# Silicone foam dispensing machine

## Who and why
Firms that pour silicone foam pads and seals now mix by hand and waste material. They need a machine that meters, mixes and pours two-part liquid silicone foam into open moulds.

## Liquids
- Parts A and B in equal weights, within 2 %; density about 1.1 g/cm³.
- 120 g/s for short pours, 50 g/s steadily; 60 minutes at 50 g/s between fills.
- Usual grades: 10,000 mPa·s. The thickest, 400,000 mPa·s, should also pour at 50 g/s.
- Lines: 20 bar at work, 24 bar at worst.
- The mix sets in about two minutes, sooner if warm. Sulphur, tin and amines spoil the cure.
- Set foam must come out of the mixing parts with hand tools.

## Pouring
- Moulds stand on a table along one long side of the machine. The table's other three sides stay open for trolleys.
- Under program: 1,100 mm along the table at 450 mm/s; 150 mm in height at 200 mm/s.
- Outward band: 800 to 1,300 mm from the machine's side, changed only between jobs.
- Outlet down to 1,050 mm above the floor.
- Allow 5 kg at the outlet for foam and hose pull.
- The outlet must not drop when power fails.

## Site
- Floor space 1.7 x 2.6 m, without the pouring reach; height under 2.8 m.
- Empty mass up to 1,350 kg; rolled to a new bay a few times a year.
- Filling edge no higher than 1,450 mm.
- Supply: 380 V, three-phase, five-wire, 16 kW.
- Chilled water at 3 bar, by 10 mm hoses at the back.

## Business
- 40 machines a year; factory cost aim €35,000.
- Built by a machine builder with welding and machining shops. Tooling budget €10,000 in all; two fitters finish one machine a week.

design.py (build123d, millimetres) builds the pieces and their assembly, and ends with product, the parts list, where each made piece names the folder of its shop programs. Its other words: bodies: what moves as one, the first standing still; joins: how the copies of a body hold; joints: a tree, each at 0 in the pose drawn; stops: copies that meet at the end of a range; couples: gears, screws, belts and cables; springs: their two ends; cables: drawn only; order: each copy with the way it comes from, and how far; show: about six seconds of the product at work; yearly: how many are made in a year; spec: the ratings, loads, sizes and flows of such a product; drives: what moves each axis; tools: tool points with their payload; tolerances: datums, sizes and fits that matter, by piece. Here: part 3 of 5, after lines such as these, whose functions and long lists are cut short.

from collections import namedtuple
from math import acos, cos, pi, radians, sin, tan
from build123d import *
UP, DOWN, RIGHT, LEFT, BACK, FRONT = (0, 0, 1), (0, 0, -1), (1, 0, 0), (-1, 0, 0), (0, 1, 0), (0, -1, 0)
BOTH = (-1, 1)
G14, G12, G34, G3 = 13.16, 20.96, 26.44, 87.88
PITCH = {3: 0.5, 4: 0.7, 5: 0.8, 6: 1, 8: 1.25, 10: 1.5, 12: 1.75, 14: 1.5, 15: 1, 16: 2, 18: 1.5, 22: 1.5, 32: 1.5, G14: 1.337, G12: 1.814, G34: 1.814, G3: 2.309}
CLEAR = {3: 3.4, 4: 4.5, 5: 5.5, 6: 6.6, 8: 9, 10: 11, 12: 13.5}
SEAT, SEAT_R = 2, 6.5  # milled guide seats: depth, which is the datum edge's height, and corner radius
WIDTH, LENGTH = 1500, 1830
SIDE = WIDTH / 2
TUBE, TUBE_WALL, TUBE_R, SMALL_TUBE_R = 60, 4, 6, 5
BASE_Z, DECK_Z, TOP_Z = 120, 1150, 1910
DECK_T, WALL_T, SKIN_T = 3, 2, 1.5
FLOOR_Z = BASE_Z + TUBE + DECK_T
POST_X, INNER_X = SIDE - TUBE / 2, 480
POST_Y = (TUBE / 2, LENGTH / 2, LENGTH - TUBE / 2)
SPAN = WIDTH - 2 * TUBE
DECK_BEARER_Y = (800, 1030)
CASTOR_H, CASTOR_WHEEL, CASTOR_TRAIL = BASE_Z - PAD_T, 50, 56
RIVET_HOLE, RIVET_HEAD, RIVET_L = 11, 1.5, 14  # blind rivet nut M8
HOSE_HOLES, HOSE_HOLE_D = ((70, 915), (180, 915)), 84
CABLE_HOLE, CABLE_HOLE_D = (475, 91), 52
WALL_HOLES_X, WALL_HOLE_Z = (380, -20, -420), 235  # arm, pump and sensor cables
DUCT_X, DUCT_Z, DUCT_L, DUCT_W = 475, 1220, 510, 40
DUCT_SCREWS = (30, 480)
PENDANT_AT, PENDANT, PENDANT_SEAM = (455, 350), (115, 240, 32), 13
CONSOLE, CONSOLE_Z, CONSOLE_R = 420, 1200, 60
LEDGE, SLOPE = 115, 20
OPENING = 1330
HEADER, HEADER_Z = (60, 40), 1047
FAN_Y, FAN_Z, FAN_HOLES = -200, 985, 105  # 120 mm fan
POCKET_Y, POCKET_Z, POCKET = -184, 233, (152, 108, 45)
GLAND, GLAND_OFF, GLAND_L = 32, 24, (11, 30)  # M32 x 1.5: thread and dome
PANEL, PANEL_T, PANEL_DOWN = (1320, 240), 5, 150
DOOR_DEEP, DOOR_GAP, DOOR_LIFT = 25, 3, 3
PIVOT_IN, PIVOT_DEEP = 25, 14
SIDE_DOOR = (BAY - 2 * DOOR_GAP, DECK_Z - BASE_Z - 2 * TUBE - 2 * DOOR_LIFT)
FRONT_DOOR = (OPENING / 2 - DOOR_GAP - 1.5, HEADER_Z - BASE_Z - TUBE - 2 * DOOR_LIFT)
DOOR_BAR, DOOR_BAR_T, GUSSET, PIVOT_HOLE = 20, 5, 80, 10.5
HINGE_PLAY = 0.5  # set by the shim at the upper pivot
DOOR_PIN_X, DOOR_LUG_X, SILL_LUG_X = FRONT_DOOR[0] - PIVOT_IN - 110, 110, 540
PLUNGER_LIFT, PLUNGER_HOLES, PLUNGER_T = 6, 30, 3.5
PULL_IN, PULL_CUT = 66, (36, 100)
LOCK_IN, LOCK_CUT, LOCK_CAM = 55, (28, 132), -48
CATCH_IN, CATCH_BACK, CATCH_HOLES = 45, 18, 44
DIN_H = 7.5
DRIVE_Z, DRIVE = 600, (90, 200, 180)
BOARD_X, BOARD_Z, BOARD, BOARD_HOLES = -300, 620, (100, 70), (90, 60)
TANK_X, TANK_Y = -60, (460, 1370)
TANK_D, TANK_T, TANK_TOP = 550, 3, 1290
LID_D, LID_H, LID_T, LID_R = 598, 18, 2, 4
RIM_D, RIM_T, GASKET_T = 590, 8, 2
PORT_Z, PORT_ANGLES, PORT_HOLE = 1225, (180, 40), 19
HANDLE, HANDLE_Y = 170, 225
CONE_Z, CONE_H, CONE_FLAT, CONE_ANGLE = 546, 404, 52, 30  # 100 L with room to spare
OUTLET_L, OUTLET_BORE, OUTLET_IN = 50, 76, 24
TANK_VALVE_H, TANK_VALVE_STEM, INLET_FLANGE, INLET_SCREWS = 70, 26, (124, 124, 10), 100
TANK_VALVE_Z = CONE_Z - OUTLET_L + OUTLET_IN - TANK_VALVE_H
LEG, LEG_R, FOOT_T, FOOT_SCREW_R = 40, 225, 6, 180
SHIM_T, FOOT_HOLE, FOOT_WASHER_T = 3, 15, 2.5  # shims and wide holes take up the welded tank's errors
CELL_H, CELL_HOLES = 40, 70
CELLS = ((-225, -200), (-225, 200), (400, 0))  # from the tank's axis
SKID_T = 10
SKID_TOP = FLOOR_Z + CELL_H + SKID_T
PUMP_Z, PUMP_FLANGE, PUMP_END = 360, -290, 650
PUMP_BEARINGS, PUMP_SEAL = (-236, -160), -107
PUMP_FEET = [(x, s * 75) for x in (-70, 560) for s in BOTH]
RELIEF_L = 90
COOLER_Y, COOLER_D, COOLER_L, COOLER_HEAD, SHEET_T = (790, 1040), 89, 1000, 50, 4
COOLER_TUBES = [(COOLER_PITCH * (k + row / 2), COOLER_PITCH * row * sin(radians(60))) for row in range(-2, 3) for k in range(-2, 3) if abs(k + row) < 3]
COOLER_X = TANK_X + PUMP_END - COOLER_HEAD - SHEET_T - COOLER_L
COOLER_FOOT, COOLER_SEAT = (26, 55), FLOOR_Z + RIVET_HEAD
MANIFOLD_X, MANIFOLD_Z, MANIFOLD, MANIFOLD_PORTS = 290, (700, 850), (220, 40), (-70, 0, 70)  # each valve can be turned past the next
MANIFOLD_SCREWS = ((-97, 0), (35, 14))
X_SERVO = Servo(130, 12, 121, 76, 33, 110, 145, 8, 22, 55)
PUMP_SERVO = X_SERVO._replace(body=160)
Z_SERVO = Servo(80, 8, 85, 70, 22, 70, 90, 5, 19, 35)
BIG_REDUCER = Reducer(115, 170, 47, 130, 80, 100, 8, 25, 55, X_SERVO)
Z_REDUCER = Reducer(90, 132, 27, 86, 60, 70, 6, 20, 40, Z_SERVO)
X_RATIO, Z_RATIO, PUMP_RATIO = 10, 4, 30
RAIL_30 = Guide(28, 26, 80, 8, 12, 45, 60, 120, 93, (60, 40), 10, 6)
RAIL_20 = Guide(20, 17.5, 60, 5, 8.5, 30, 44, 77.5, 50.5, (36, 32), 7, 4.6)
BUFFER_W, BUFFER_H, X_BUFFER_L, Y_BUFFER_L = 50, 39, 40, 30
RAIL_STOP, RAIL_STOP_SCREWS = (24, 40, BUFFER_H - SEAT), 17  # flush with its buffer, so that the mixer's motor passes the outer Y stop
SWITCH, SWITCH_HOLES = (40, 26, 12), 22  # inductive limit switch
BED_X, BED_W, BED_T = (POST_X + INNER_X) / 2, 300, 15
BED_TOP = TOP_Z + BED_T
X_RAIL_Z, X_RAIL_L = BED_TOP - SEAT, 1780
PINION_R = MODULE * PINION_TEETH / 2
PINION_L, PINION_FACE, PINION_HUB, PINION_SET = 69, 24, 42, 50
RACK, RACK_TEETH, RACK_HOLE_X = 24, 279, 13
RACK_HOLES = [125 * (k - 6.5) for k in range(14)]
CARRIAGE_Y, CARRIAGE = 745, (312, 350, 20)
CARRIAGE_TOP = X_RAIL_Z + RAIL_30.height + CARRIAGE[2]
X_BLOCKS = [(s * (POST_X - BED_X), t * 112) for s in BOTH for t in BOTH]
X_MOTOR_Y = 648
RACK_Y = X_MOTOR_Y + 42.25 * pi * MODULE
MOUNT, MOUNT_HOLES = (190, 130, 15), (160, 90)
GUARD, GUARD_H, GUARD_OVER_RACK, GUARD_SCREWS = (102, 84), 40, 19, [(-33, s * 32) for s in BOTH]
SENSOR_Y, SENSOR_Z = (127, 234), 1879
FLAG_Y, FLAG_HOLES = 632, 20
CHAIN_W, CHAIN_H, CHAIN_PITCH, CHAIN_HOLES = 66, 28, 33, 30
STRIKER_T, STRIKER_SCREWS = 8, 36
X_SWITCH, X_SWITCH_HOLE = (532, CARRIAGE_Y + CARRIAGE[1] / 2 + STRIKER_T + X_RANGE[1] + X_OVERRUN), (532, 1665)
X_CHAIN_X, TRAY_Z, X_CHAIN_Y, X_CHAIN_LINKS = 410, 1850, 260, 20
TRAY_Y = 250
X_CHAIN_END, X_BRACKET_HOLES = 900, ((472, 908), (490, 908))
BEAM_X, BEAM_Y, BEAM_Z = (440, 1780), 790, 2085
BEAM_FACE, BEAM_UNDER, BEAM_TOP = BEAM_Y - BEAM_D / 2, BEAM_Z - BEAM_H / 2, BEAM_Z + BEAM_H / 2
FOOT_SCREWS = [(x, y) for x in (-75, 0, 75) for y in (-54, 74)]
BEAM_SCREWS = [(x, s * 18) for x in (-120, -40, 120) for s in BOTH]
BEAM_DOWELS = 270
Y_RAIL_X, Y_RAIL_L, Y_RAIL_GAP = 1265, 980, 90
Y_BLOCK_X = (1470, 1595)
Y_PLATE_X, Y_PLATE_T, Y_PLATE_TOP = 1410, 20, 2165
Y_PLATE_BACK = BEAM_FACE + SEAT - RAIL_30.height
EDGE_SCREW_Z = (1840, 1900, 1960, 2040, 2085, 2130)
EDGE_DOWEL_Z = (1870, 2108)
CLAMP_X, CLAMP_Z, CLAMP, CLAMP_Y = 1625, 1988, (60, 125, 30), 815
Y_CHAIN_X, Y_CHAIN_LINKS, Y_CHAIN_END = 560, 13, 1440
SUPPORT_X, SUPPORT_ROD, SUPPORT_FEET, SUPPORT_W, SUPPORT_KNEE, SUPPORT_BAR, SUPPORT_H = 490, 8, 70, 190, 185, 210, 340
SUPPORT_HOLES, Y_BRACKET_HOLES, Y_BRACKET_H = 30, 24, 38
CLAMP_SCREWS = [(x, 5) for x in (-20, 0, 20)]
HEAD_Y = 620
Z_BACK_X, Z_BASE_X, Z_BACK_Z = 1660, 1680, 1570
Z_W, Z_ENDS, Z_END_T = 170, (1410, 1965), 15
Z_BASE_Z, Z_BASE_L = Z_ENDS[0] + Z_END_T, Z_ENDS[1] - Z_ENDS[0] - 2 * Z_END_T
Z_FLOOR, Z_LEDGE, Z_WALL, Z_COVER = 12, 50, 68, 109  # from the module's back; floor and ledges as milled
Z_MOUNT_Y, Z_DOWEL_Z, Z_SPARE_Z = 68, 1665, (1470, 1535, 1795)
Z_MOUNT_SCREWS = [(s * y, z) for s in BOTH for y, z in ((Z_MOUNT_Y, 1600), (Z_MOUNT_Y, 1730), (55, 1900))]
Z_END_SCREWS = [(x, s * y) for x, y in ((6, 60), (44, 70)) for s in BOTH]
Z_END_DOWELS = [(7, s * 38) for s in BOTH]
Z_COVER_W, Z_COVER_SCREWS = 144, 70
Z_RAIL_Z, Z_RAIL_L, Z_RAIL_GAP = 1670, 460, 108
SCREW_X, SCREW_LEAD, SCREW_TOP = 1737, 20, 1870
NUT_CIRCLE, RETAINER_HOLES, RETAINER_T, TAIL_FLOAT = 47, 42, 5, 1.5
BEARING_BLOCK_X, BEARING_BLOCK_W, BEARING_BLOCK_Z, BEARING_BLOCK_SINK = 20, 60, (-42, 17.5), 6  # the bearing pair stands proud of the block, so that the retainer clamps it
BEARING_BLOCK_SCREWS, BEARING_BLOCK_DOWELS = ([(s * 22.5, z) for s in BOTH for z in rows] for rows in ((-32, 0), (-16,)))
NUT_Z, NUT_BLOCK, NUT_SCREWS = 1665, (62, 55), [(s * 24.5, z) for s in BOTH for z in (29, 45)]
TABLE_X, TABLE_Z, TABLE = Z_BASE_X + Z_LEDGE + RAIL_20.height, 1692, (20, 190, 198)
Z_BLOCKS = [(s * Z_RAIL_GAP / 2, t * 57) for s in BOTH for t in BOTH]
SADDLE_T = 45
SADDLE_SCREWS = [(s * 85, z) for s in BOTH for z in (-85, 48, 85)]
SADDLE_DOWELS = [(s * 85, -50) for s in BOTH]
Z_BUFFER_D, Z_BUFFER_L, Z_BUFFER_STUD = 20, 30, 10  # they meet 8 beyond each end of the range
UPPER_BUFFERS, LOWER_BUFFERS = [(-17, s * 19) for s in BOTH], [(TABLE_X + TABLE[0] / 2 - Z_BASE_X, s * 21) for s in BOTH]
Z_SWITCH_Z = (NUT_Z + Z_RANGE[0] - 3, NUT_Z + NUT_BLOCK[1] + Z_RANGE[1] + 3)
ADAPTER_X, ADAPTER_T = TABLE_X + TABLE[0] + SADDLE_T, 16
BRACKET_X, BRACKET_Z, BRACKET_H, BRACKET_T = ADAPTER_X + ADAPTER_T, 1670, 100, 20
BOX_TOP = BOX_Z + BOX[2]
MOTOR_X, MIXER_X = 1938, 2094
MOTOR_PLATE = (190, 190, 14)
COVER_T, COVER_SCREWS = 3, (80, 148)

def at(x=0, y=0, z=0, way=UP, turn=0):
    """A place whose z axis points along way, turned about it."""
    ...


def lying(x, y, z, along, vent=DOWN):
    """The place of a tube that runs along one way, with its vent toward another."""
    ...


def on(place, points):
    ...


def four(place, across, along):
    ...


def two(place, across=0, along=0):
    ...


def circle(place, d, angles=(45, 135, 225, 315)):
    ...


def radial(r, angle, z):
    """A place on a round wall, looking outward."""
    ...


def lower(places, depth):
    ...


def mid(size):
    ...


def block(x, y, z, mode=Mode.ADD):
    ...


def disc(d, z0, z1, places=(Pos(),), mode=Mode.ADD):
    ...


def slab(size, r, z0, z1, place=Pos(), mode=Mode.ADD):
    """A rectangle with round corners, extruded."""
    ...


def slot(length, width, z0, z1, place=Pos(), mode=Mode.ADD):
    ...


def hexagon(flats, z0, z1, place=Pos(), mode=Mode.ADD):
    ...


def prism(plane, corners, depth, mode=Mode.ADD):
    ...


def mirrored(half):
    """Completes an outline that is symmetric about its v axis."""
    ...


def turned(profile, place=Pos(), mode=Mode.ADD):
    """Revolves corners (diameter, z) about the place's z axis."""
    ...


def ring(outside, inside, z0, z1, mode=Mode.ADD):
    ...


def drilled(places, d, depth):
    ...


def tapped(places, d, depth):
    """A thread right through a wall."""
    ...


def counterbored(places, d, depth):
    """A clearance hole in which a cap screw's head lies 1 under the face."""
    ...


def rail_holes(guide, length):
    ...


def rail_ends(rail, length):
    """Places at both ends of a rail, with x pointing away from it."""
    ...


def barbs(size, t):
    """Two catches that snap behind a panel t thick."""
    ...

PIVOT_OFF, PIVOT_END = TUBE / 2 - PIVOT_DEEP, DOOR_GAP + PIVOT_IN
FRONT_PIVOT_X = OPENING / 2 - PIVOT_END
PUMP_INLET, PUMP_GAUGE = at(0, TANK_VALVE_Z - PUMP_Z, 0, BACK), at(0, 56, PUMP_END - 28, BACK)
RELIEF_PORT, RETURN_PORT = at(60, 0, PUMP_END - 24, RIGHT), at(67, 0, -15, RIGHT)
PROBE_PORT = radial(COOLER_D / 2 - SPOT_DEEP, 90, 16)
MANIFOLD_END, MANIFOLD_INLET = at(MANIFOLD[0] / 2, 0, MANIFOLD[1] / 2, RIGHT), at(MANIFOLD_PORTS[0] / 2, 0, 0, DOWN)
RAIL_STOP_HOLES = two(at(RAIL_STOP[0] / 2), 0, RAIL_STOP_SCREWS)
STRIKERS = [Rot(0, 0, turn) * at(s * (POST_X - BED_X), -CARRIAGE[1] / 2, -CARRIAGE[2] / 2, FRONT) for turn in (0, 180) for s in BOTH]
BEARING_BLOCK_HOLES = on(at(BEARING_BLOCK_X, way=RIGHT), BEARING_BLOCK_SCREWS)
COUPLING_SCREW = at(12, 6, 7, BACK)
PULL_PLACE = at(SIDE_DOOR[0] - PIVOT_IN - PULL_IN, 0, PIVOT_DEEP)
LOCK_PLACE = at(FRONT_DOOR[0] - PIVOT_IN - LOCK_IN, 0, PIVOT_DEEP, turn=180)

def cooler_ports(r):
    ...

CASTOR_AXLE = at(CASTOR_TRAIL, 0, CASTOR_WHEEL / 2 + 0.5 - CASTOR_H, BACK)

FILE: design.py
def make_castor_adjuster():
    with BuildPart() as wheel:
        disc(57, -54, -28)
        disc(10, -54, -28, circle(at(), 60, range(0, 360, 36)), Mode.SUBTRACT)
        disc(16, -54, -28, mode=Mode.SUBTRACT)
    return wheel.part


def make_castor_foot():
    with BuildPart() as foot:
        turned([(0, -CASTOR_H), (60, -CASTOR_H), (60, -86), (16, -80), (16, -28), (0, -28)])
    return foot.part


def make_castor_wheel():
    with BuildPart() as wheel:
        turned([(10, -16), (CASTOR_WHEEL, -16, 4), (CASTOR_WHEEL, 16, 4), (10, 16)], CASTOR_AXLE)
    return wheel.part


def make_handle():
    x = HANDLE / 2
    with BuildPart() as handle:
        for s in BOTH:
            prism(Plane.XZ.offset(-12), [(s * (x - 11), 0), (s * (x + 13), 0), (s * (x + 8), 54, 12), (s * (x - 11), 54)], 24)
        disc(18, 11 - x, x - 11, [at(z=43, way=RIGHT)])
        tapped(two(at(way=DOWN), HANDLE), 8, 16)
    return handle.part


def make_door_pull():
    with BuildPart() as pull:
        slab((48, 116), 4, 0, 2.5)
        slab((PULL_CUT[0] - 0.4, PULL_CUT[1] - 0.4), 2, -16, 0)
        barbs(PULL_CUT, SKIN_T)
        slab((PULL_CUT[0] - 4, PULL_CUT[1] - 4), 5, -14, 2.5, mode=Mode.SUBTRACT)
    return pull.part


def make_lock_case():
    with BuildPart() as lock:
        slab((36, 146), 4, 0, 5)
        slab((LOCK_CUT[0] - 0.4, LOCK_CUT[1] - 0.4), 2, -20, 0)
        barbs(LOCK_CUT, SKIN_T)
        slab((22, 88), 3, 3, 5, at(0, 18), Mode.SUBTRACT)
        drilled([at(0, LOCK_CAM, 5)], 16.1, 25)
    return lock.part


TONGUE_SEAT, TONGUE_T = at(z=-DOOR_DEEP - 0.5, way=DOWN), 3


def make_lock_cam():
    with BuildPart() as cam:
        turned([(0, 7), (20, 7), (20, 5.05), (16, 5.05), (16, -20.05), (20, -20.05), (20, TONGUE_SEAT.position.Z), (0, TONGUE_SEAT.position.Z)])
        slab((8, 8), 0.5, 0, TONGUE_T - 0.3, TONGUE_SEAT)
        tapped(lower([TONGUE_SEAT], -TONGUE_T), 5, 13)
    return cam.part


def make_lock_tongue():  # reaches behind the other door
    with BuildPart() as tongue:
        slot(85, 20, 0, TONGUE_T, at(-32))
        block(mid(8.1), mid(8.1), (0, TONGUE_T), Mode.SUBTRACT)
    return tongue.part


def make_door_catch():  # its magnet looks along +y
    with BuildPart() as catch:
        block(mid(CATCH_HOLES + 12), (-7, 7), (0, 3))
        block(mid(30), (-7, CATCH_BACK), (0, 18))
        drilled(two(at(z=3), CATCH_HOLES), CLEAR[4], 3)
    return catch.part


def make_duct():
    """Its back lies on y = 0."""
    with BuildPart() as duct:
        block(mid(DUCT_W), (0, DUCT_W), (0, DUCT_L))
        block(mid(DUCT_W - 3), (1.5, DUCT_W - 1.5), (0, DUCT_L), Mode.SUBTRACT)
        with Locations([(0, DUCT_W / 2, z) for z in range(15, DUCT_L, 15)]):
            Box(DUCT_W, 26, 6, mode=Mode.SUBTRACT)
        drilled([at(0, 1.5, z, BACK) for z in DUCT_SCREWS], CLEAR[4], 1.5)
        drilled([at(0, DUCT_W, z, BACK) for z in DUCT_SCREWS], 10, 1.5)
    return duct.part


# ---------------------------------------------------------------- bought: electrics


def make_fan():
    with BuildPart() as fan:
        slab((120, 120), 5, 0, 38)
        ring(114, 50, 0, 38, Mode.SUBTRACT)
        for angle in (0, 90):
            slab((116, 6), 1, 0, 4, at(turn=angle))
        for angle in range(0, 360, 72):
            prism(Plane(radial(20, angle, 0)), [(-14, 8), (-12, 8), (14, 34), (12, 34)], 34)
        tapped(four(at(way=DOWN), FAN_HOLES, FAN_HOLES), 4, 38)
    return fan.part


def make_fan_grille():
    with BuildPart() as grille:
        slab((126, 126), 6, 0, 9)
        disc(116, 0, 6, mode=Mode.SUBTRACT)
        for d in range(44, 117, 12):
            ring(d, d - 8, 6, 9, Mode.SUBTRACT)
        for angle in (0, 45, 90, 135):
            slab((120, 2.5), 1, 6, 9, at(turn=angle))
        holes = four(at(z=9), FAN_HOLES, FAN_HOLES)
        drilled(holes, CLEAR[4], 9)
        drilled(holes, 8.5, 3)
    return grille.part


def make_gland():
    thread, dome = GLAND_L
    with BuildPart() as gland:
        disc(GLAND, -thread, 0)
        hexagon(36, 0, 6)
        turned([(0, 6), (35, 6), (35, dome, 5), (0, dome)])
        disc(21, -thread, dome, mode=Mode.SUBTRACT)
    return gland.part


def make_instrument(cut, bezel, deep):
    """A case that snaps into the panel, with a recess for its window."""
    with BuildPart() as case:
        slab(bezel, 2, 0, 8)
        slab((cut[0] - 0.4, cut[1] - 0.4), 1, -deep, 0)
        barbs(cut, PANEL_T)
        slab((cut[0] - 4, cut[1] - 4), 1, 2 - deep, -2, mode=Mode.SUBTRACT)
        slab((0.8 * bezel[0], 0.68 * bezel[1]), 1, 7, 8, mode=Mode.SUBTRACT)
        slab((0.7 * bezel[0], 0.58 * bezel[1]), 1, -2, 7, mode=Mode.SUBTRACT)
    return case.part


def make_window(bezel):
    with BuildPart() as window:
        slab((0.8 * bezel[0] - 2.4, 0.68 * bezel[1] - 2.4), 1, 7, 8)
    return window.part


def make_pendant_back():
    with BuildPart() as back:
        slab(PENDANT, 30, 0, PENDANT_SEAM)
        fillet(back.edges().group_by(Axis.Z)[0], 8)
    return back.part


def make_pendant_front():
    top = PENDANT[2]
    with BuildPart() as front:
        slab(PENDANT, 30, PENDANT_SEAM, top)
        fillet(front.edges().group_by(Axis.Z)[-1], 10)
        slab((80, 58), 3, top - 1, top, at(0, 62), Mode.SUBTRACT)
        with Locations((0, -40, top)), GridLocations(17, 18, 5, 7):  # keys
            Box(12, 12, 2)
    return front.part


def make_pendant_stop():  # on the pendant's far end
    with BuildPart() as head:
        turned([(0, 0), (12, 0), (12, 7), (24, 7), (24, 15, 3), (0, 15)], at(0, PENDANT[1] / 2, PENDANT[2] / 2 - 1, BACK))
    return head.part


def make_switch_body():
    with BuildPart() as body:
        turned([(0, -48), (19, -48), (19, -20), (22, -20), (22, 0), (29, 0), (29, 8), (27, 11), (0, 11)])
    return body.part


def make_button_cap():
    with BuildPart() as cap:
        turned([(0, 11), (23, 11), (23, 16, 2), (0, 16)])
    return cap.part


def make_selector_knob():
    with BuildPart() as knob:
        disc(24, 11, 15)
        slab((8, 26), 3, 15, 29)
    return knob.part


def make_stop_head():
    with BuildPart() as head:
        turned([(0, 11), (22, 11), (22, 22), (40, 22), (40, 35, 6), (0, 36)])
    return head.part


def make_tower_base():
    with BuildPart() as base:
        turned([(0, -14), (22, -14), (22, 0), (58, 0), (58, 80), (0, 80)])
        slab((76, 76), 4, 0, 8)
    return base.part


def make_tower_lens():
    with BuildPart() as lens:
        turned([(54, 80), (60, 80), (60, 270, 4), (0, 270), (0, 250), (54, 250)])
    return lens.part


def make_tower_lamps():
    with BuildPart() as lamps:
        block(mid(16), mid(16), (80, 235))
        for z in range(100, 235, 24):
            disc(30, z, z + 6)
    return lamps.part


def make_slot_sensor():
    """Its screw lies on the z axis; the flag passes through the fork at +y."""
    with BuildPart() as sensor:
        block(mid(14), (-9, 24), (0, 16))
        block(mid(14), (9, 24), (4, 10), Mode.SUBTRACT)
        drilled([at(z=16)], CLEAR[4], 16)
    return sensor.part


def make_limit_switch():
    with BuildPart() as switch:
        slab(SWITCH, 2, 0, SWITCH[2])
        counterbored(two(at(z=SWITCH[2]), SWITCH_HOLES), 3, SWITCH[2])
    return switch.part


def make_din_rail(length):  # EN 60715, 35 x 7.5
    with BuildPart() as rail:
        prism(Plane.YZ.offset(-length / 2), mirrored([(13.5, 0), (13.5, DIN_H - 1), (17.5, DIN_H - 1), (17.5, DIN_H), (12.5, DIN_H), (12.5, 1)]), length)
        drilled(two(at(z=1), length - 24), CLEAR[5], 1)
    return rail.part


def make_din_device(device):  # clips over the rail's face at z = 0
    y, step = device.h / 2, 0.7 * device.d
    poles = max(int(device.w // 17), 1)
    with BuildPart() as case:
        prism(Plane.YZ.offset(-device.w / 2), mirrored([(17.6, 0), (17.6, -1), (17, -1), (17.8, -4), (y, -4), (y, step), (y - 18, step), (y - 18, device.d)]), device.w)
        drilled([at((k - (poles - 1) / 2) * 17, s * (y - 9), step) for k in range(poles) for s in BOTH], 7, 5)
    return case.part


def make_servo_drive():
    w, h, d = DRIVE
    with BuildPart() as drive:
        block(mid(w), mid(h + 36), (0, 4))
        block(mid(w), mid(h), (4, d))
        for x in (-38, -30, -22):
            block((x - 2, x + 2), mid(h), (10, 70), Mode.SUBTRACT)
        for y in (70, 25, -20):
            block((5, 30), (y - 12, y + 12), (d - 6, d), Mode.SUBTRACT)
        block((-35, -15), (-80, 60), (d, d + 12))
        drilled(two(at(z=4), 0, h + 20), CLEAR[5], 4)
    return drive.part


def make_earth_lug(d):
    with BuildPart() as lug:
        slot(28, 12, 0, 1.5, at(0, -8, turn=90))
        block(mid(7), (-24, -12), (0, 7))
        drilled([at(z=1.5)], d + 0.4, 1.5)
    return lug.part


def make_relay_board():  # the bare board that switches the Z brake and the water valves
    with BuildPart() as board:
        block(mid(BOARD[0]), mid(BOARD[1]), (0, 1.6))
        drilled(four(at(z=1.6), *BOARD_HOLES), 3.2, 1.6)
    return board.part


# ---------------------------------------------------------------- parts list: what each piece is, and where its copies lie

PIECES, PLACES, BODIES = {}, {}, {"frame": []}
PAINTED = ("mild steel S235", "#cfd2cf paint")
BLUE = ("steel DC01", "#0a6fd2 paint")
ANODISED = ("aluminium 6061-T6", "aluminium")
PROFILE = ("aluminium 6063-T6", "aluminium")
SHEET_ALU = ("aluminium 5052-H32", "aluminium")
STAINLESS = ("stainless steel 304", "stainless steel")
BLACK = ("pa6", "black plastic")
GREY = ("abs", "light grey plastic")
RUBBER = ("rubber", "black rubber")
URETHANE = ("TPU", "black rubber")
GROUND = ("bearing steel", "ground steel")
PLATED = ("mild steel", "zinc steel")
BRASS = ("brass", "brass")


def listed(name, entry, places, body):
    """body is one name, or several among which the copies are shared out in consecutive runs."""
    PIECES[name], PLACES[name] = entry, places
    bodies = [body] if isinstance(body, str) else body
    for k in range(len(places)):
        BODIES.setdefault(bodies[k * len(bodies) // len(places)], []).append(f"{name}-{k + 1}")


def made(name, look, places, body="frame", **more):
    listed(name, {"folder": name.lower().replace(" ", "_"), "material": look[0], "finish": look[1], **more}, places, body)


def bought(name, sold_as, look, grams, places, body="frame", **more):
    listed(name, {"bought": sold_as, "material": look[0], "finish": look[1], "grams": grams, **more}, places, body)


def standard(name, code, places, body="frame", **more):
    listed(name, {"bought": code, **more}, places, body)


def screws(name, code, places, body="frame"):
    standard(name, code, places, body, finish="blackened steel")


def dowels(name, size, places, body):
    standard(name, f"ISO2338 {size}", places, body)


def threads(places, d, length, male=False, pitch=None):
    return [{"male": male, "d": d, "pitch": pitch or PITCH[d], "from": list(a.position), "to": list(b.position)} for a, b in zip(places, lower(places, length))]


def rivet_nuts(name, places):
    bought(name, "flat-head rivet nut M8 for walls of 3 to 5.5, as set", PLATED, 6, places, threads=threads([at(z=8 - RIVET_L)], 8, 8))


def within(places, inner):
    return [place * each for place in places for each in inner]


def axis_of(place):
    return [round(v, 6) + 0.0 for v in Plane(place).z_dir]


FLIP = at(way=DOWN)
LOW_RAIL_Z, HIGH_RAIL_Z, TOP_RAIL_Z = BASE_Z + TUBE / 2, DECK_Z - TUBE / 2, TOP_Z - TUBE / 2
BAYS = ((TUBE, BACK), (LENGTH - TUBE, FRONT))
REAR_BAY = POST_Y[1] + TUBE / 2

# Welded cabinet
made("Outer post", PAINTED, [lying(POST_X, y, BASE_Z, UP, LEFT) for y in POST_Y])
made("Cabinet post", PAINTED, [lying(-POST_X, y, BASE_Z, UP, RIGHT) for y in POST_Y])
made("Cross rail", PAINTED, [lying(-SPAN / 2, y, LOW_RAIL_Z, RIGHT) for y in POST_Y] + [lying(-SPAN / 2, y, HIGH_RAIL_Z, RIGHT) for y in (POST_Y[0], POST_Y[2], *DECK_BEARER_Y)])
made("Door rail", PAINTED, [lying(s * POST_X, y, z, way, (-s, 0, 0)) for z in (LOW_RAIL_Z, HIGH_RAIL_Z) for s in BOTH for y, way in BAYS])
made("Floor bearer", PAINTED, [lying(TANK_X + x, y, LOW_RAIL_Z, way) for y, way in BAYS for x, _ in CELLS[1:]])

made("Castor pad", PAINTED, [at(s * (SIDE - 50), y, CASTOR_H, turn=90 + 90 * s) for s in BOTH for y in POST_Y])
made("Floor", PAINTED, [at(z=FLOOR_Z - DECK_T)])
made("End prop", PAINTED, [lying(INNER_X, y, BASE_Z + TUBE, UP, LEFT) for y in POST_Y[::2]])
made("Middle prop", PAINTED, [at(INNER_X, POST_Y[1], BASE_Z + TUBE)])
made("Deck", PAINTED, [at(z=DECK_Z)])
made("Duct post", PAINTED, [at(INNER_X, POST_Y[0], DECK_Z + DECK_T)])
made("Inner post", PAINTED, [at(INNER_X, y, DECK_Z + DECK_T) for y in POST_Y[1:]])
made("Sensor rail", PAINTED, [lying(POST_X, TUBE, TOP_RAIL_Z, BACK)])
made("Top rail", PAINTED, [lying(x, y, TOP_RAIL_Z, BACK) for x, y in ((INNER_X, TUBE), (INNER_X, REAR_BAY), (POST_X, REAR_BAY))])
made("Top tie", PAINTED, [lying(INNER_X + TUBE / 2, y, TOP_RAIL_Z, RIGHT) for y in POST_Y])
made("Rail bed", PAINTED, [at(BED_X, LENGTH / 2, TOP_Z)])
made("Chain tray", PAINTED, [at(INNER_X - TUBE / 2, TRAY_Y, TRAY_Z)])
made("Rear wall", PAINTED, [at(0, LENGTH, 0, FRONT)])
made("Partition", PAINTED, [at(way=FRONT)])
made("Right console side", PAINTED, [at(SIDE)])
made("Left console side", PAINTED, [at(-SIDE)])
made("Sill", PAINTED, [lying(-OPENING / 2, TUBE / 2 - CONSOLE, LOW_RAIL_Z, RIGHT)])
made("Header", PAINTED, [lying(-OPENING / 2, HEADER[0] / 2 - CONSOLE, HEADER_Z + HEADER[1] / 2, RIGHT)])
made("Console floor", PAINTED, [at(z=BASE_Z)])
made("Cable pocket", PAINTED, [at(s * (SIDE - SKIN_T - POCKET[2]), POCKET_Y, POCKET_Z, (s, 0, 0)) for s in BOTH])
made("Console top", PAINTED, [at(0, -LEDGE, CONSOLE_Z)])

CASTOR = "levelling castor with M12 stem, 500 kg"
CASTORS = [at(s * (SIDE - 35), y, CASTOR_H, turn=40 * s) for s in BOTH for y in POST_Y]
bought("Castor body", CASTOR, ("aluminium", "#e4e0d0 paint"), 950, CASTORS, threads=threads([FLIP], 12, 20, True))
bought("Castor adjuster", CASTOR, ("pa6", "red plastic"), 60, CASTORS)
bought("Castor foot", CASTOR, ("mild steel", "black rubber"), 300, CASTORS)
bought("Castor wheel", CASTOR, BLACK, 110, CASTORS)
bought("Hose grommet", "rubber grommet for an 84 mm hole", RUBBER, 12, on(at(z=DECK_Z), HOSE_HOLES))
bought("Deck grommet", "rubber grommet for a 52 mm hole, 3 mm sheet", RUBBER, 7, [at(*CABLE_HOLE, DECK_Z)])
bought("Wall grommet", "rubber grommet for a 52 mm hole, 2 mm sheet", RUBBER, 6, [at(x, 0, WALL_HOLE_Z, FRONT) for x in WALL_HOLES_X])
bought("Duct", "slotted wiring duct 40 x 40", ("pvc", "#a9cdf0 plastic"), 160, [at(DUCT_X, TUBE, DUCT_Z)])
screws("Duct screw", "ISO7380 M4x8", [at(DUCT_X, TUBE + 1.5, DUCT_Z + z, BACK) for z in DUCT_SCREWS])

# Doors
DOOR_NAMES = ["left door 1", "left door 2", "right door 1", "right door 2", "front door left", "front door right"]
DOORS = [at(s * (SIDE - PIVOT_DEEP), y + way[1] * PIVOT_END, (BASE_Z + DECK_Z) / 2, (s, 0, 0), 90 - 90 * way[1]) for s in BOTH for y, way in BAYS]
DOORS += [at(s * FRONT_PIVOT_X, PIVOT_DEEP - CONSOLE, (BASE_Z + TUBE + HEADER_Z) / 2, FRONT, 90 + 90 * s) for s in BOTH]
LEAVES = [(place, *size, round(Plane(place).y_dir.Z)) for place, size in zip(DOORS, [SIDE_DOOR] * 4 + [FRONT_DOOR] * 2)]
made("Side door", BLUE, DOORS[:4], DOOR_NAMES[:4])
made("Left front door", BLUE, DOORS[4:5], DOOR_NAMES[4])
made("Right front door", BLUE, DOORS[5:], DOOR_NAMES[5])
made("Door gusset", BLUE, [place * at(w - PIVOT_IN - SKIN_T, s * (SKIN_T - h / 2), PIVOT_DEEP - DOOR_DEEP + (1 - s) * SKIN_T / 2, (0, 0, s)) for place, w, h, up in LEAVES for s in (up, -up)], DOOR_NAMES)
HINGES = [place * at(0, s * up * (h / 2 + DOOR_LIFT), 0, (0, -s * up, 0)) for place, w, h, up in LEAVES for s in BOTH]
DOOR_BARS = [place * at(0, s * up * (h / 2 - SKIN_T), 0, (0, -s * up, 0)) for place, w, h, up in LEAVES for s in BOTH]
made("Side door bar", (PAINTED[0], BLUE[1]), DOOR_BARS[:8], DOOR_NAMES[:4])
made("Front door bar", (PAINTED[0], BLUE[1]), DOOR_BARS[8:], DOOR_NAMES[4:])
rivet_nuts("Hinge nut", HINGES)
bought("Hinge pin", "long-thread shoulder screw 10 x 10, M8 x 16, with locking patch", PLATED, 22, lower(HINGES, -RIVET_HEAD), threads=threads([at()], 8, 16, True))
bought("Hinge washer", "acetal thrust washer 10.5 x 20 x 1.5", ("acetal", "white plastic"), 0.5, PLACES["Hinge pin"][::2])
bought("Hinge shim", "acetal shim 10.5 x 20 x 1", ("acetal", "white plastic"), 0.3, lower(PLACES["Hinge pin"][1::2], -HINGE_PLAY))
PLUNGER = "flanged indexing plunger with rest position, pin 6 x 14"
bought("Plunger case", PLUNGER, PLATED, 35, [DOOR_BARS[8] * at(DOOR_PIN_X, 0, DOOR_BAR_T)], DOOR_NAMES[4])
bought("Plunger pin", PLUNGER, PLATED, 15, PLACES["Plunger case"], "door pin")
screws("Plunger screw", "ISO7380 M4x8", within(PLACES["Plunger case"], two(at(z=PLUNGER_T), PLUNGER_HOLES)), DOOR_NAMES[4])
CATCHES = [lying(*(place * Pos(w - PIVOT_IN - CATCH_IN, s * up * (h / 2 + DOOR_LIFT), PIVOT_DEEP - DOOR_DEEP - CATCH_BACK)).position, (0, 0, -s), axis_of(place)) for place, w, h, up in LEAVES for s in BOTH]
bought("Door catch", "magnetic door catch, 20 N", GREY, 30, CATCHES)
screws("Catch screw", "ISO7380 M4x8", within(CATCHES, two(at(z=3), CATCH_HOLES)))
bought("Door pull", "snap-in recessed door pull 116 x 48", ("abs", "chrome"), 25, within(DOORS[:4], [PULL_PLACE]), DOOR_NAMES[:4])
LOCK = "flush cabinet lock 146 x 36 with quarter-turn cam"
bought("Lock case", LOCK, BLACK, 90, [DOORS[5] * LOCK_PLACE], DOOR_NAMES[5])
bought("Lock cam", LOCK, ("zinc", "chrome"), 48, [DOORS[5] * LOCK_PLACE * Pos(0, LOCK_CAM)], "lock cam", threads=threads(lower([TONGUE_SEAT], 0.3 - TONGUE_T), 5, 12))
bought("Lock tongue", "flat lock tongue 85 x 20 for an 8 mm square", PLATED, 36, within(PLACES["Lock cam"], [TONGUE_SEAT]), "lock cam")
screws("Tongue screw", "ISO7380 M5x10", lower(PLACES["Lock tongue"], -TONGUE_T), "lock cam")

# Tanks, pumps and coolers
TANKS = [at(TANK_X, y) for y in TANK_Y]
LEGS = [Rot(0, 0, angle) * Pos(LEG_R, 0, SKID_TOP + SHIM_T) for angle in (45, 135, 225, 315)]
LID_TOP = TANK_TOP + GASKET_T + LID_T
bought("Load cell", "compression load cell 200 kg, 2 mV/V", ("stainless steel", "stainless steel"), 650, within(TANKS, [at(x, y, FLOOR_Z, turn=180) for x, y in CELLS]), threads=threads([at(z=CELL_H)], 12, 17))
rivet_nuts("Cell nut", within(PLACES["Load cell"], two(at(z=-DECK_T), 0, CELL_HOLES)))
screws("Cell screw", "ISO4762 M8x30", within(PLACES["Load cell"], two(at(z=10), 0, CELL_HOLES)))
made("Weighing plate", PAINTED, within(TANKS, [at(z=SKID_TOP - SKID_T)]))
screws("Weighing screw", "ISO4762 M12x25", within(TANKS, on(at(z=SKID_TOP), CELLS)))
made("Tank cone", STAINLESS, within(TANKS, [at(z=CONE_Z)]))
made("Tank shell", STAINLESS, within(TANKS, [at(z=CONE_Z + CONE_H)]))
made("Tank outlet", STAINLESS, within(TANKS, [at(z=CONE_Z - OUTLET_L)]), threads=threads([FLIP], G3, 30, True))
made("Tank rim", STAINLESS, within(TANKS, [at(z=TANK_TOP - RIM_T)]))
made("Tank ferrule", STAINLESS, within(TANKS, [radial(TANK_D / 2, PORT_ANGLES[0], PORT_Z)]))
made("Tank socket", STAINLESS, within(TANKS, [radial(TANK_D / 2, PORT_ANGLES[1], PORT_Z)]))
made("Tank leg", STAINLESS, within(TANKS, lower(LEGS, -FOOT_T)))
made("Tank foot", STAINLESS, within(TANKS, LEGS))
bought("Tank shim", "pack of slotted stainless shims 90 x 56, 0 to 6 thick, packed to suit", STAINLESS, 110, lower(PLACES["Tank foot"], SHIM_T))
standard("Tank washer", "ISO7093 M10", within(PLACES["Tank foot"], [at(FOOT_SCREW_R - LEG_R, 0, FOOT_T)]))
screws("Tank screw", "ISO4762 M10x25", lower(PLACES["Tank washer"], -FOOT_WASHER_T))
made("Lid gasket", ("silicone", "light grey rubber"), within(TANKS, [at(z=TANK_TOP)]))
made("Lid", STAINLESS, within(TANKS, [at(z=LID_TOP, way=DOWN)]), ["lid A", "lid B"])
bought("Lid handle", "tubular handle, 170 between M8 holes", ("aluminium", "black paint"), 200, within(TANKS, two(at(z=LID_TOP), 0, 2 * HANDLE_Y)), ["lid A", "lid B"], threads=threads(two(FLIP, HANDLE), 8, 16))
standard("Lid screw", "ISO7380 M8x16", within(PLACES["Lid handle"], two(at(z=-LID_T, way=DOWN), HANDLE)), ["lid A", "lid B"], finish="stainless steel")

PUMP = "progressive cavity screw pump, 96 cc a turn, 24 bar, flanged inlet, G3/4 bypass ports"
PUMPS = [at(TANK_X, y, PUMP_Z, RIGHT) for y in TANK_Y]
PUMP_DRIVES = [at(TANK_X + PUMP_FLANGE, y, PUMP_Z, LEFT) for y in TANK_Y]
bought("Pump casing", PUMP, ("stainless steel", "stainless steel"), 25800, PUMPS, threads=threads(four(PUMP_INLET, INLET_SCREWS, INLET_SCREWS), 8, 12) + threads([PUMP_GAUGE], G14, 14) + threads([at(z=PUMP_END), RELIEF_PORT, RETURN_PORT], G34, 16))
bought("Pump stator", PUMP, ("rubber FKM", "black rubber"), 2600, PUMPS)
bought("Pump rotor", PUMP, ("stainless steel", "chrome"), 8500, PUMPS, ["pump A", "pump B"])
bought("Pump bearing outer", PUMP, GROUND, 170, within(PUMPS, [at(z=z) for z in PUMP_BEARINGS]))
bought("Pump bearing inner", PUMP, GROUND, 85, PLACES["Pump bearing outer"], ["pump A", "pump B"])
bought("Pump seal", PUMP, ("rubber FKM", "black rubber"), 18, lower(PUMPS, -PUMP_SEAL))
screws("Pump screw", "ISO4762 M10x20", within(TANKS, on(at(z=SKID_TOP + 10), PUMP_FEET)))
screws("Pump flange screw", "ISO4762 M8x30", within(PUMP_DRIVES, circle(at(z=-15, way=DOWN), BIG_REDUCER.circle)))
bought("Pressure sensor", "flush pressure transmitter 40 bar, 4-20 mA, G1/4", STAINLESS, 150, within(PUMPS, [PUMP_GAUGE]), threads=threads([at()], G14, 9, True))
bought("Relief valve", "in-line pressure relief valve G3/4 for viscous liquids, set to 22 bar", STAINLESS, 550, within(PUMPS, [RELIEF_PORT]), threads=threads([at()], G34, 12, True) + threads([at(z=RELIEF_L)], G34, 16))
TANK_VALVE = "butterfly valve DN80 with notched lever, G3 sealed swivel nut and O-ring flange"
bought("Tank valve", TANK_VALVE, STAINLESS, 2400, within(TANKS, [at(z=TANK_VALVE_Z)]), threads=threads([at(z=TANK_VALVE_H)], G3, OUTLET_IN))
bought("Tank valve disc", TANK_VALVE, STAINLESS, 800, PLACES["Tank valve"], ["tank valve A", "tank valve B"])
screws("Tank valve screw", "ISO4762 M8x20", within(PLACES["Tank valve"], four(at(z=INLET_FLANGE[2]), INLET_SCREWS, INLET_SCREWS)))


def servo(name, motor, sold_as, grams, screw, places, body, rotor, washer=0):
    bought(f"{name} servo", sold_as, ("aluminium", "black paint"), round(0.75 * grams), places, body)
    bought(f"{name} servo rotor", sold_as, ("steel", "bright steel"), round(0.25 * grams), places, rotor)
    screws(f"{name} servo screw", screw, within(places, circle(at(z=motor.flange + washer), motor.circle)), body)


def reducer(name, gear, ratio, grams, places, body, output, rotor, plug=0):
    """plug turns the case, and with it the plug over the input clamp."""
    sold_as = f"planetary reducer size {gear.d}, {ratio}:1"
    holes = threads(circle(FLIP, gear.circle), gear.screw, 2 * gear.screw) + threads(circle(at(z=gear.length), gear.motor.circle), gear.motor.screw, 2.2 * gear.motor.screw)
    bought(f"{name} reducer", sold_as, ("steel", "aluminium"), round(0.65 * grams), within(places, [Rot(0, 0, plug)]), body, threads=holes)
    bought(f"{name} reducer output", sold_as, ("steel", "bright steel"), round(0.25 * grams), places, output)
    bought(f"{name} reducer input", sold_as, ("steel", "bright steel"), round(0.1 * grams), places, rotor)


reducer("Pump", BIG_REDUCER, PUMP_RATIO, 9000, PUMP_DRIVES, "frame", ["pump A", "pump B"], ["pump A rotor", "pump B rotor"])
servo("Pump", PUMP_SERVO, "AC servo motor 130 frame, 2 kW, 380 V, 9.5 N m, 2000 rpm, with encoder", 11000, "ISO4762 M8x25", lower(PUMP_DRIVES, -BIG_REDUCER.length), "frame", ["pump A rotor", "pump B rotor"])

COOLERS = [at(COOLER_X, y, PUMP_Z, RIGHT) for y in COOLER_Y]
COOLER_ENDS = [at(z=COOLER_L), at(way=DOWN, turn=180)]
made("Cooler shell", STAINLESS, COOLERS)
made("Tube sheet", STAINLESS, within(COOLERS, COOLER_ENDS))
made("Cooler tube", STAINLESS, within(COOLERS, on(at(z=-SHEET_T), COOLER_TUBES)))
made("Cooler head", STAINLESS, lower(PLACES["Tube sheet"], -SHEET_T))
made("Cooler nipple", STAINLESS, within(COOLERS, cooler_ports(COOLER_D / 2 - 3)), folder="water_nipple")
bought("Cooler insulation", "closed-cell foam pipe insulation 89 x 10", ("foam", "black foam"), 180, lower(COOLERS, -6))
rivet_nuts("Cooler nut", [hole for y in COOLER_Y for hole in four(at(COOLER_X + COOLER_L / 2, y, FLOOR_Z), COOLER_L + 2 * COOLER_FOOT[0], 2 * COOLER_FOOT[1])])
screws("Cooler screw", "ISO4762 M8x20", lower(PLACES["Cooler nut"], -RIVET_HEAD - SHEET_T))
bought("Temperature probe", "Pt100 probe, G1/4 with captive seal, stem 4 x 45", STAINLESS, 70, within(PLACES["Cooler head"][1::2], [PROBE_PORT]), threads=threads([at()], G14, 9, True))
bought("Bleed plug", "hexagon plug G1/4 with captive seal", STAINLESS, 25, within(PLACES["Cooler head"][::2], [PROBE_PORT]), threads=threads([at()], G14, 8, True))
ELBOW = "swaged hose end, 90 degree swivel elbow, G3/4 with captive seal"
UPRIGHT = Rot(0, 0, 90)
bought("Line elbow", ELBOW, PLATED, 650, within(PUMPS, [at(z=PUMP_END) * UPRIGHT]) + within(PLACES["Cooler head"], [at(z=COOLER_HEAD) * UPRIGHT]), threads=threads([at()], G34, 12, True))
bought("Bypass elbow", ELBOW, PLATED, 650, within(PUMPS, [RELIEF_PORT * at(z=RELIEF_L, turn=-90), RETURN_PORT * UPRIGHT]), threads=threads([at()], G34, 12, True))

MANIFOLDS = [at(MANIFOLD_X, LENGTH, z, FRONT) for z in MANIFOLD_Z]
WATER_PORTS = within(MANIFOLDS, [at(x, 0, MANIFOLD[1]) for x in MANIFOLD_PORTS])
made("Manifold", ("brass C360", "brass"), MANIFOLDS)
screws("Manifold screw", "ISO7380 M5x10", within(MANIFOLDS, [at(x, y, -WALL_T, DOWN) for x, y in MANIFOLD_SCREWS]))
bought("Hose tail", "hose tail G1/4 for 10 mm hose", BRASS, 28, WATER_PORTS[3:] + within(MANIFOLDS, [MANIFOLD_INLET]), threads=threads([at()], G14, 9, True))
bought("Water valve", "solenoid valve G1/4, 24 V 5 W, normally shut", BRASS, 300, WATER_PORTS[:3], threads=threads([at()], G14, 9, True))
bought("Port plug", "hexagon plug G1/2 with captive seal", STAINLESS, 55, lower(PLACES["Tank ferrule"], -32) + within(MANIFOLDS, [MANIFOLD_END]), threads=threads([at()], G12, 8, True))
bought("Breather", "breather filter G1/2", BRASS, 54, lower(PLACES["Tank socket"], -50), threads=threads([at()], G12, 10, True))

# X axis
X_GUIDE = "profile rail and carriage 30, long, 1780 long, 47.3 kN"
Y_GUIDE = "profile rail and carriage 30, long, 980 long, 47.3 kN"
Z_GUIDE = "profile rail and carriage 20, standard, 460 long, 17.8 kN"


def rail_screws(rails, guide, length):
    return within(rails, [at(x, 0, guide.h - guide.sink) for x in rail_holes(guide, length)])


def rail_stops(axis, rails, length, buffer, body):
    ends = [end for rail in rails for end in rail_ends(rail, length)]
    bought(f"{axis} buffer", f"polyurethane end buffer for a size 30 rail, {buffer} long", URETHANE, round(1.3 * buffer), ends, body)
    made(f"{axis} stop", ANODISED, lower(ends, -SEAT), body, folder="rail_stop")
    screws(f"{axis} stop screw", "ISO4762 M8x40", within(PLACES[f"{axis} stop"], lower(RAIL_STOP_HOLES, 9 - RAIL_STOP[2])), body)


def limit_switches(axis, face, places, body):
    bought(f"{axis} limit switch", f"inductive proximity sensor 40 x 26 x 12, 4 mm on all metals at its {face}, 24 V, PNP, normally closed", BLACK, 20, places, body)
    screws(f"{axis} switch screw", "ISO4762 M3x16", within(places, two(at(z=SWITCH[2] - 4), SWITCH_HOLES)), body)


def block_holes(guide, above=0):
    return four(at(z=guide.height + above), *guide.holes)


X_RAILS = [at(x, LENGTH / 2, X_RAIL_Z, turn=90) for x in (INNER_X, POST_X)]
X_DRIVE = at(BED_X, X_MOTOR_Y, CARRIAGE_TOP + MOUNT[2])
PINION = X_DRIVE * Pos(0, 0, -PINION_L - 7)
bought("X rail", X_GUIDE, ("bearing steel", "dark grey steel"), 7960, X_RAILS)
screws("X rail screw", "ISO4762 M8x25", rail_screws(X_RAILS, RAIL_30, X_RAIL_L))
rail_stops("X", X_RAILS, X_RAIL_L, X_BUFFER_L, "frame")
limit_switches("X", "end", [at(*X_SWITCH, BED_TOP)], "frame")
bought("Rack", "gear rack module 2, 24 x 24, 1750 long, hardened", ("steel C45", "blackened steel"), 7000, [at(BED_X + PINION_R, RACK_Y, X_RAIL_Z)])
screws("Rack screw", "ISO4762 M6x25", within(PLACES["Rack"], [at(RACK_HOLE_X, y, RACK - 7) for y in RACK_HOLES]))
bought("X block", X_GUIDE, ("bearing steel", "dark grey steel"), 1160, [at(BED_X + x, CARRIAGE_Y + y, X_RAIL_Z, turn=90) for x, y in X_BLOCKS], "X carriage", threads=threads(block_holes(RAIL_30), 8, RAIL_30.depth))
made("X carriage", ANODISED, [at(BED_X, CARRIAGE_Y, CARRIAGE_TOP)], "X carriage")
screws("X block screw", "ISO4762 M8x20", within(PLACES["X block"], block_holes(RAIL_30, CARRIAGE[2] - 9)), "X carriage")
made("Striker", ("mild steel S235", "blackened steel"), within(PLACES["X carriage"], STRIKERS), "X carriage")
screws("Striker screw", "ISO4762 M8x25", within(PLACES["Striker"], two(at(z=STRIKER_T), STRIKER_SCREWS)), "X carriage")
made("X drive mount", ANODISED, lower([X_DRIVE], MOUNT[2]), "X carriage")
screws("X mount screw", "ISO4762 M8x30", four(X_DRIVE, *MOUNT_HOLES), "X carriage")
screws("X reducer screw", "ISO4762 M8x20", circle(X_DRIVE * at(z=9 - MOUNT[2], way=DOWN), BIG_REDUCER.circle), "X carriage")
X_TURN = Rot(0, 0, -90)
reducer("X", BIG_REDUCER, X_RATIO, 8000, [X_DRIVE * X_TURN], "X carriage", "X pinion", "X rotor", plug=90)
servo("X", X_SERVO, "AC servo motor 130 frame, 1 kW, 380 V, 4.8 N m, 2000 rpm, with multi-turn absolute encoder", 7000, "ISO4762 M8x25", lower(PLACES["X reducer input"], -BIG_REDUCER.length), "X carriage", "X rotor")
made("Pinion", ("steel C45", "blackened steel"), [PINION * X_TURN], "X pinion")
standard("Pinion screw", "ISO4026 M8x8", [PINION * X_TURN * radial(BIG_REDUCER.shaft / 2 + 8, 90, PINION_SET)], "X pinion")
made("Pinion guard", ("aluminium 6061-T6", "black anodised"), [at(BED_X, X_MOTOR_Y, CARRIAGE_TOP - CARRIAGE[2], DOWN)], "X carriage")
screws("Guard screw", "ISO4762 M6x50", on(PLACES["Pinion guard"][0] * at(z=GUARD_H - 7), GUARD_SCREWS), "X carriage")
bought("Slot sensor", "slot photo sensor 24 V, PNP", BLACK, 8, [at(SIDE, y, SENSOR_Z, RIGHT) for y in SENSOR_Y])
screws("Sensor screw", "ISO7380 M4x20", lower(PLACES["Slot sensor"], -16))
made("Sensor flag", STAINLESS, [at(BED_X + CARRIAGE[0] / 2, FLAG_Y, CARRIAGE_TOP - CARRIAGE[2] / 2, RIGHT)], "X carriage")
screws("Flag screw", "ISO7380 M4x10", two(PLACES["Sensor flag"][0] * at(z=WALL_T), FLAG_HOLES), "X carriage")
made("X chain bracket", STAINLESS, [at(X_CHAIN_X, X_CHAIN_END, CARRIAGE_TOP)], "X carriage")
screws("X bracket screw", "ISO7380 M5x12", on(at(z=CARRIAGE_TOP + DECK_T), X_BRACKET_HOLES), "X carriage")

# Y axis
Y_RAILS = [at(Y_RAIL_X, BEAM_FACE + SEAT, BEAM_Z + s * Y_RAIL_GAP / 2, FRONT) for s in BOTH]
Y_FACE = Y_PLATE_BACK - Y_PLATE_T
made("Beam foot", ANODISED, [at(BED_X, BEAM_Y, CARRIAGE_TOP)], "X carriage")
screws("Foot screw", "ISO4762 M10x30", on(at(BED_X, BEAM_Y, BEAM_UNDER - 11), FOOT_SCREWS), "X carriage")
made("Beam", PROFILE, [at(BEAM_X[0], BEAM_Y, BEAM_Z)], "X carriage")
screws("Beam screw", "ISO4762 M10x30", on(at(BED_X, BEAM_Y, CARRIAGE_TOP + 11, DOWN), BEAM_SCREWS), "X carriage")
dowels("Beam dowel", "10x50", two(at(BED_X, BEAM_Y, CARRIAGE_TOP - 14), BEAM_DOWELS), "X carriage")
bought("Y rail", Y_GUIDE, GROUND, 4380, Y_RAILS, "X carriage")
screws("Y rail screw", "ISO4762 M8x30", rail_screws(Y_RAILS, RAIL_30, Y_RAIL_L), "X carriage")
rail_stops("Y", Y_RAILS, Y_RAIL_L, Y_BUFFER_L, "X carriage")
bought("Y block", Y_GUIDE, GROUND, 1160, within(Y_RAILS, [at(x - Y_RAIL_X) for x in Y_BLOCK_X]), "Y carriage", threads=threads(block_holes(RAIL_30), 8, RAIL_30.depth))
made("Y plate", ANODISED, [at(Z_BACK_X, Y_FACE, BEAM_Z, FRONT)], "Y carriage")
screws("Y block screw", "ISO4762 M8x20", within(PLACES["Y block"], block_holes(RAIL_30, Y_PLATE_T - 9)), "Y carriage")
made("Clamp block", ANODISED, [at(CLAMP_X, Y_PLATE_BACK, CLAMP_Z)], "Y carriage")
screws("Clamp block screw", "ISO4762 M8x25", on(at(CLAMP_X, Y_FACE + 9, CLAMP_Z, FRONT), CLAMP_SCREWS), "Y carriage")
bought("Clamp lever", "adjustable clamping lever M10 x 50 with brass tip, lever 78", ("zinc", "black paint"), 150, [at(CLAMP_X, CLAMP_Y, BEAM_UNDER, turn=90)], "Y clamp", threads=threads([at(z=-3)], 10, 47, True))
made("Y chain bracket", STAINLESS, [at(Y_CHAIN_END, Y_FACE + Y_PLATE_T / 2, Y_PLATE_TOP)], "Y carriage")
screws("Y bracket screw", "ISO7380 M5x12", two(PLACES["Y chain bracket"][0] * at(z=DECK_T), Y_BRACKET_HOLES), "Y carriage")

CHAIN_ENDS = [at(X_CHAIN_X, X_CHAIN_Y, TRAY_Z, turn=90), at(X_CHAIN_X, X_CHAIN_END - 12, CARRIAGE_TOP + DECK_T, turn=90), at(Y_CHAIN_X, BEAM_Y, BEAM_TOP), at(Y_CHAIN_END - 12, BEAM_Y, Y_PLATE_TOP + Y_BRACKET_H + DECK_T)]
CHAIN_BODIES = ["frame", "X carriage", "X carriage", "Y carriage"]
bought("X chain", "energy chain 22 x 56, fixed end with 20 links", BLACK, 650, CHAIN_ENDS[:1])
bought("Y chain", "energy chain 22 x 56, fixed end with 13 links", BLACK, 430, CHAIN_ENDS[2:3], "X carriage")
bought("Chain end", "energy chain 22 x 56, moving end", BLACK, 45, CHAIN_ENDS[1::2], CHAIN_BODIES[1::2])
screws("Chain screw", "ISO7380 M5x16", within(CHAIN_ENDS, two(at(12, 0, 3), 0, CHAIN_HOLES)), CHAIN_BODIES)
standard("Chain nut", "ISO7040 M5", within([*CHAIN_ENDS[:2], CHAIN_ENDS[3]], two(at(12, 0, -DECK_T, DOWN), 0, CHAIN_HOLES)), [*CHAIN_BODIES[:2], CHAIN_BODIES[3]])

SUPPORTS = [at(SUPPORT_X, BEAM_Y, BEAM_TOP + FOOT_T), at((Z_BACK_X + Z_BASE_X) / 2, HEAD_Y, Y_PLATE_TOP + FOOT_T)]
CARRIAGES = ["X carriage", "Y carriage"]
made("Support foot", STAINLESS, lower(SUPPORTS, FOOT_T), CARRIAGES)
made("Support rod", STAINLESS, within(SUPPORTS, [at(0, s * SUPPORT_FEET / 2, turn=90 * s) for s in BOTH]), CARRIAGES)
made("Support bar", STAINLESS, [SUPPORTS[0] * at(z=SUPPORT_H - 6, way=BACK)] + within(SUPPORTS, [at(z=SUPPORT_BAR, way=BACK)]), CARRIAGES[:1] + CARRIAGES)
made("Support tine", STAINLESS, [SUPPORTS[1] * at(z=SUPPORT_BAR + SUPPORT_ROD / 2)], "Y carriage")
screws("Support screw", "ISO4762 M6x16", within(SUPPORTS, two(at(), 0, SUPPORT_HOLES)), CARRIAGES)

# Z axis
Z_RAILS = [at(Z_BASE_X + Z_LEDGE, HEAD_Y + s * Z_RAIL_GAP / 2, Z_RAIL_Z, RIGHT, 90) for s in BOTH]
SCREW = at(SCREW_X, HEAD_Y, SCREW_TOP)
Z_DRIVE = at(SCREW_X, HEAD_Y, Z_ENDS[1], turn=90)
TABLE_PLACE = at(TABLE_X, HEAD_Y, TABLE_Z, RIGHT)
made("Z back plate", ANODISED, [at(Z_BACK_X, HEAD_Y, Z_BACK_Z, RIGHT)], "Y carriage")
screws("Z plate screw", "ISO4762 M8x30", [at(Z_BASE_X - 9, Y_FACE + Y_PLATE_T / 2, z, RIGHT) for z in EDGE_SCREW_Z], "Y carriage")
dowels("Z plate dowel", "8x30", [at(Z_BACK_X - 17, Y_FACE + Y_PLATE_T / 2, z, RIGHT) for z in EDGE_DOWEL_Z], "Y carriage")
made("Z base", PROFILE, [at(Z_BASE_X, HEAD_Y, Z_BASE_Z)], "Y carriage")
screws("Z base screw", "ISO4762 M8x35", [at(Z_BACK_X, HEAD_Y + y, z, LEFT) for y, z in Z_MOUNT_SCREWS], "Y carriage")
dowels("Z base dowel", "8x30", two(at(Z_BACK_X, HEAD_Y, Z_DOWEL_Z, RIGHT), 2 * Z_MOUNT_Y), "Y carriage")
bought("Z rail", Z_GUIDE, GROUND, 1020, Z_RAILS, "Y carriage")
screws("Z rail screw", "ISO4762 M5x20", rail_screws(Z_RAILS, RAIL_20, Z_RAIL_L), "Y carriage")
made("Z top plate", ANODISED, [at(Z_BASE_X, HEAD_Y, Z_ENDS[1] - Z_END_T)], "Y carriage")
made("Z bottom plate", ANODISED, [at(Z_BASE_X, HEAD_Y, Z_ENDS[0])], "Y carriage")
screws("Z end screw", "ISO4762 M5x20", on(at(Z_BASE_X, HEAD_Y, Z_ENDS[0] + 6, DOWN), Z_END_SCREWS) + on(at(Z_BASE_X, HEAD_Y, Z_ENDS[1] - 6), Z_END_SCREWS), "Y carriage")
dowels("Z end dowel", "6x24", on(at(Z_BASE_X, HEAD_Y, Z_BASE_Z + 12, DOWN), Z_END_DOWELS) + on(at(Z_BASE_X, HEAD_Y, Z_BASE_Z + Z_BASE_L - 12), Z_END_DOWELS), "Y carriage")
made("Z cover", ("aluminium 6063-T6", "grey anodised"), [at(Z_BASE_X + Z_COVER, HEAD_Y, Z_ENDS[0])], "Y carriage")
screws("Z cover screw", "ISO7380 M4x10", four(at(Z_BASE_X + Z_COVER + COVER_T, HEAD_Y, sum(Z_ENDS) / 2, RIGHT), Z_COVER_SCREWS, Z_BASE_L + Z_END_T), "Y carriage")
made("Screw bearing block", ANODISED, [SCREW], "Y carriage")
screws("Bearing block screw", "ISO4762 M6x70", within([SCREW], lower(BEARING_BLOCK_HOLES, BEARING_BLOCK_SINK)), "Y carriage")
dowels("Bearing block dowel", "6x20", on(at(Z_BASE_X + 1, HEAD_Y, SCREW_TOP, RIGHT), BEARING_BLOCK_DOWELS), "Y carriage")
limit_switches("Z", "top", [at(Z_BASE_X + Z_FLOOR + SEAT, HEAD_Y, z, RIGHT) for z in Z_SWITCH_Z], "Y carriage")
bought("Z buffer", "polyurethane buffer 20 x 30 with M6 stud, 90 Shore A", URETHANE, 14, on(at(Z_BASE_X, HEAD_Y, Z_BASE_Z), LOWER_BUFFERS) + on(at(SCREW_X, HEAD_Y, NUT_Z + NUT_BLOCK[1]), UPPER_BUFFERS), ["Y carriage", "Z slide"], threads=threads([at()], 6, Z_BUFFER_STUD, True))
SCREW_BEARING = "angular-contact ball bearing 7002A, 15 x 32 x 9, of a matched and preloaded back-to-back pair"
bought("Screw bearing outer", SCREW_BEARING, GROUND, 22, [SCREW, SCREW * at(z=9)], "Y carriage")
bought("Screw bearing inner", SCREW_BEARING, GROUND, 9, PLACES["Screw bearing outer"], "Z screw")
standard("Tail bearing outer", "BEARING 6002", [at(SCREW_X, HEAD_Y, Z_BASE_Z - 9)], "Y carriage")
standard("Tail bearing inner", "BEARING 6002", PLACES["Tail bearing outer"], "Z screw")
made("Bearing retainer", STAINLESS, [SCREW * at(z=18)], "Y carriage")
screws("Retainer screw", "ISO4762 M4x12", two(SCREW * at(z=18 + RETAINER_T), 0, RETAINER_HOLES), "Y carriage")
BALL_SCREW = "ball screw and nut 20 x 20, thread 445 long, 11.1 kN"
bought("Ball screw", BALL_SCREW, ("bearing steel", "bright steel"), 1150, [SCREW], "Z screw", threads=threads([at(z=30)], 15, 13, True))
bought("Ball nut", BALL_SCREW, ("bearing steel", "grey steel"), 380, [at(SCREW_X, HEAD_Y, NUT_Z)], "Z slide")
bought("Lock nut", "self-locking bearing nut M15 x 1", ("steel", "blackened steel"), 10, [SCREW * at(z=18)], "Z screw", threads=threads([at(z=9)], 15, 9))
bought("Coupling", "clamping disc coupling 40 x 44, bores 12 and 20", ("aluminium", "aluminium"), 110, lower([Z_DRIVE], Z_REDUCER.reach + 22), "Z screw", threads=threads(lower([COUPLING_SCREW], 7), 4, 12))
screws("Coupling screw", "ISO4762 M4x16", within(PLACES["Coupling"], [COUPLING_SCREW]), "Z screw")
reducer("Z", Z_REDUCER, Z_RATIO, 3500, [Z_DRIVE], "Y carriage", "Z screw", "Z rotor", plug=180)
screws("Z reducer screw", "ISO4762 M6x16", circle(Z_DRIVE * at(z=7 - Z_END_T, way=DOWN), Z_REDUCER.circle), "Y carriage")
servo("Z", Z_SERVO, "AC servo motor 80 frame, 400 W, 380 V, 1.27 N m, 3000 rpm, with multi-turn absolute encoder and 24 V power-off brake of 1.3 N m", 2600, "ISO4762 M5x16", lower([Z_DRIVE], -Z_REDUCER.length), "Y carriage", "Z rotor")

bought("Z block", Z_GUIDE, GROUND, 300, [TABLE_PLACE * at(y, z, -RAIL_20.height, turn=90) for y, z in Z_BLOCKS], "Z slide", threads=threads(block_holes(RAIL_20), 5, RAIL_20.depth))
made("Z table", ANODISED, [TABLE_PLACE], "Z slide")
screws("Z block screw", "ISO4762 M5x20", within(PLACES["Z block"], block_holes(RAIL_20, TABLE[0] - 6)), "Z slide")
made("Nut block", ANODISED, PLACES["Ball nut"], "Z slide")
screws("Ball nut screw", "ISO4762 M6x20", circle(at(SCREW_X, HEAD_Y, NUT_Z - 10, DOWN), NUT_CIRCLE), "Z slide")
screws("Nut block screw", "ISO4762 M6x25", on(TABLE_PLACE * at(0, NUT_Z - TABLE_Z, TABLE[0] - 7), NUT_SCREWS), "Z slide")
made("Saddle", ANODISED, [TABLE_PLACE * at(z=TABLE[0])], "Z slide")
screws("Saddle screw", "ISO4762 M8x50", on(TABLE_PLACE * at(z=TABLE[0] + SADDLE_T - 9), SADDLE_SCREWS), "Z slide")
dowels("Saddle dowel", "8x30", on(TABLE_PLACE * at(z=TABLE[0] - 16), SADDLE_DOWELS), "Z slide")

# Mixer
MOTOR_SEAT = at(MOTOR_X, HEAD_Y, BOX_TOP + MOTOR_PLATE[2])
MIXER = at(MIXER_X, HEAD_Y)
made("Adapter plate", ANODISED, [at(ADAPTER_X, HEAD_Y, BRACKET_Z, RIGHT)], "Z slide")
made("Bracket back", ANODISED, [at(BRACKET_X, HEAD_Y, BRACKET_Z, RIGHT)], "Z slide")
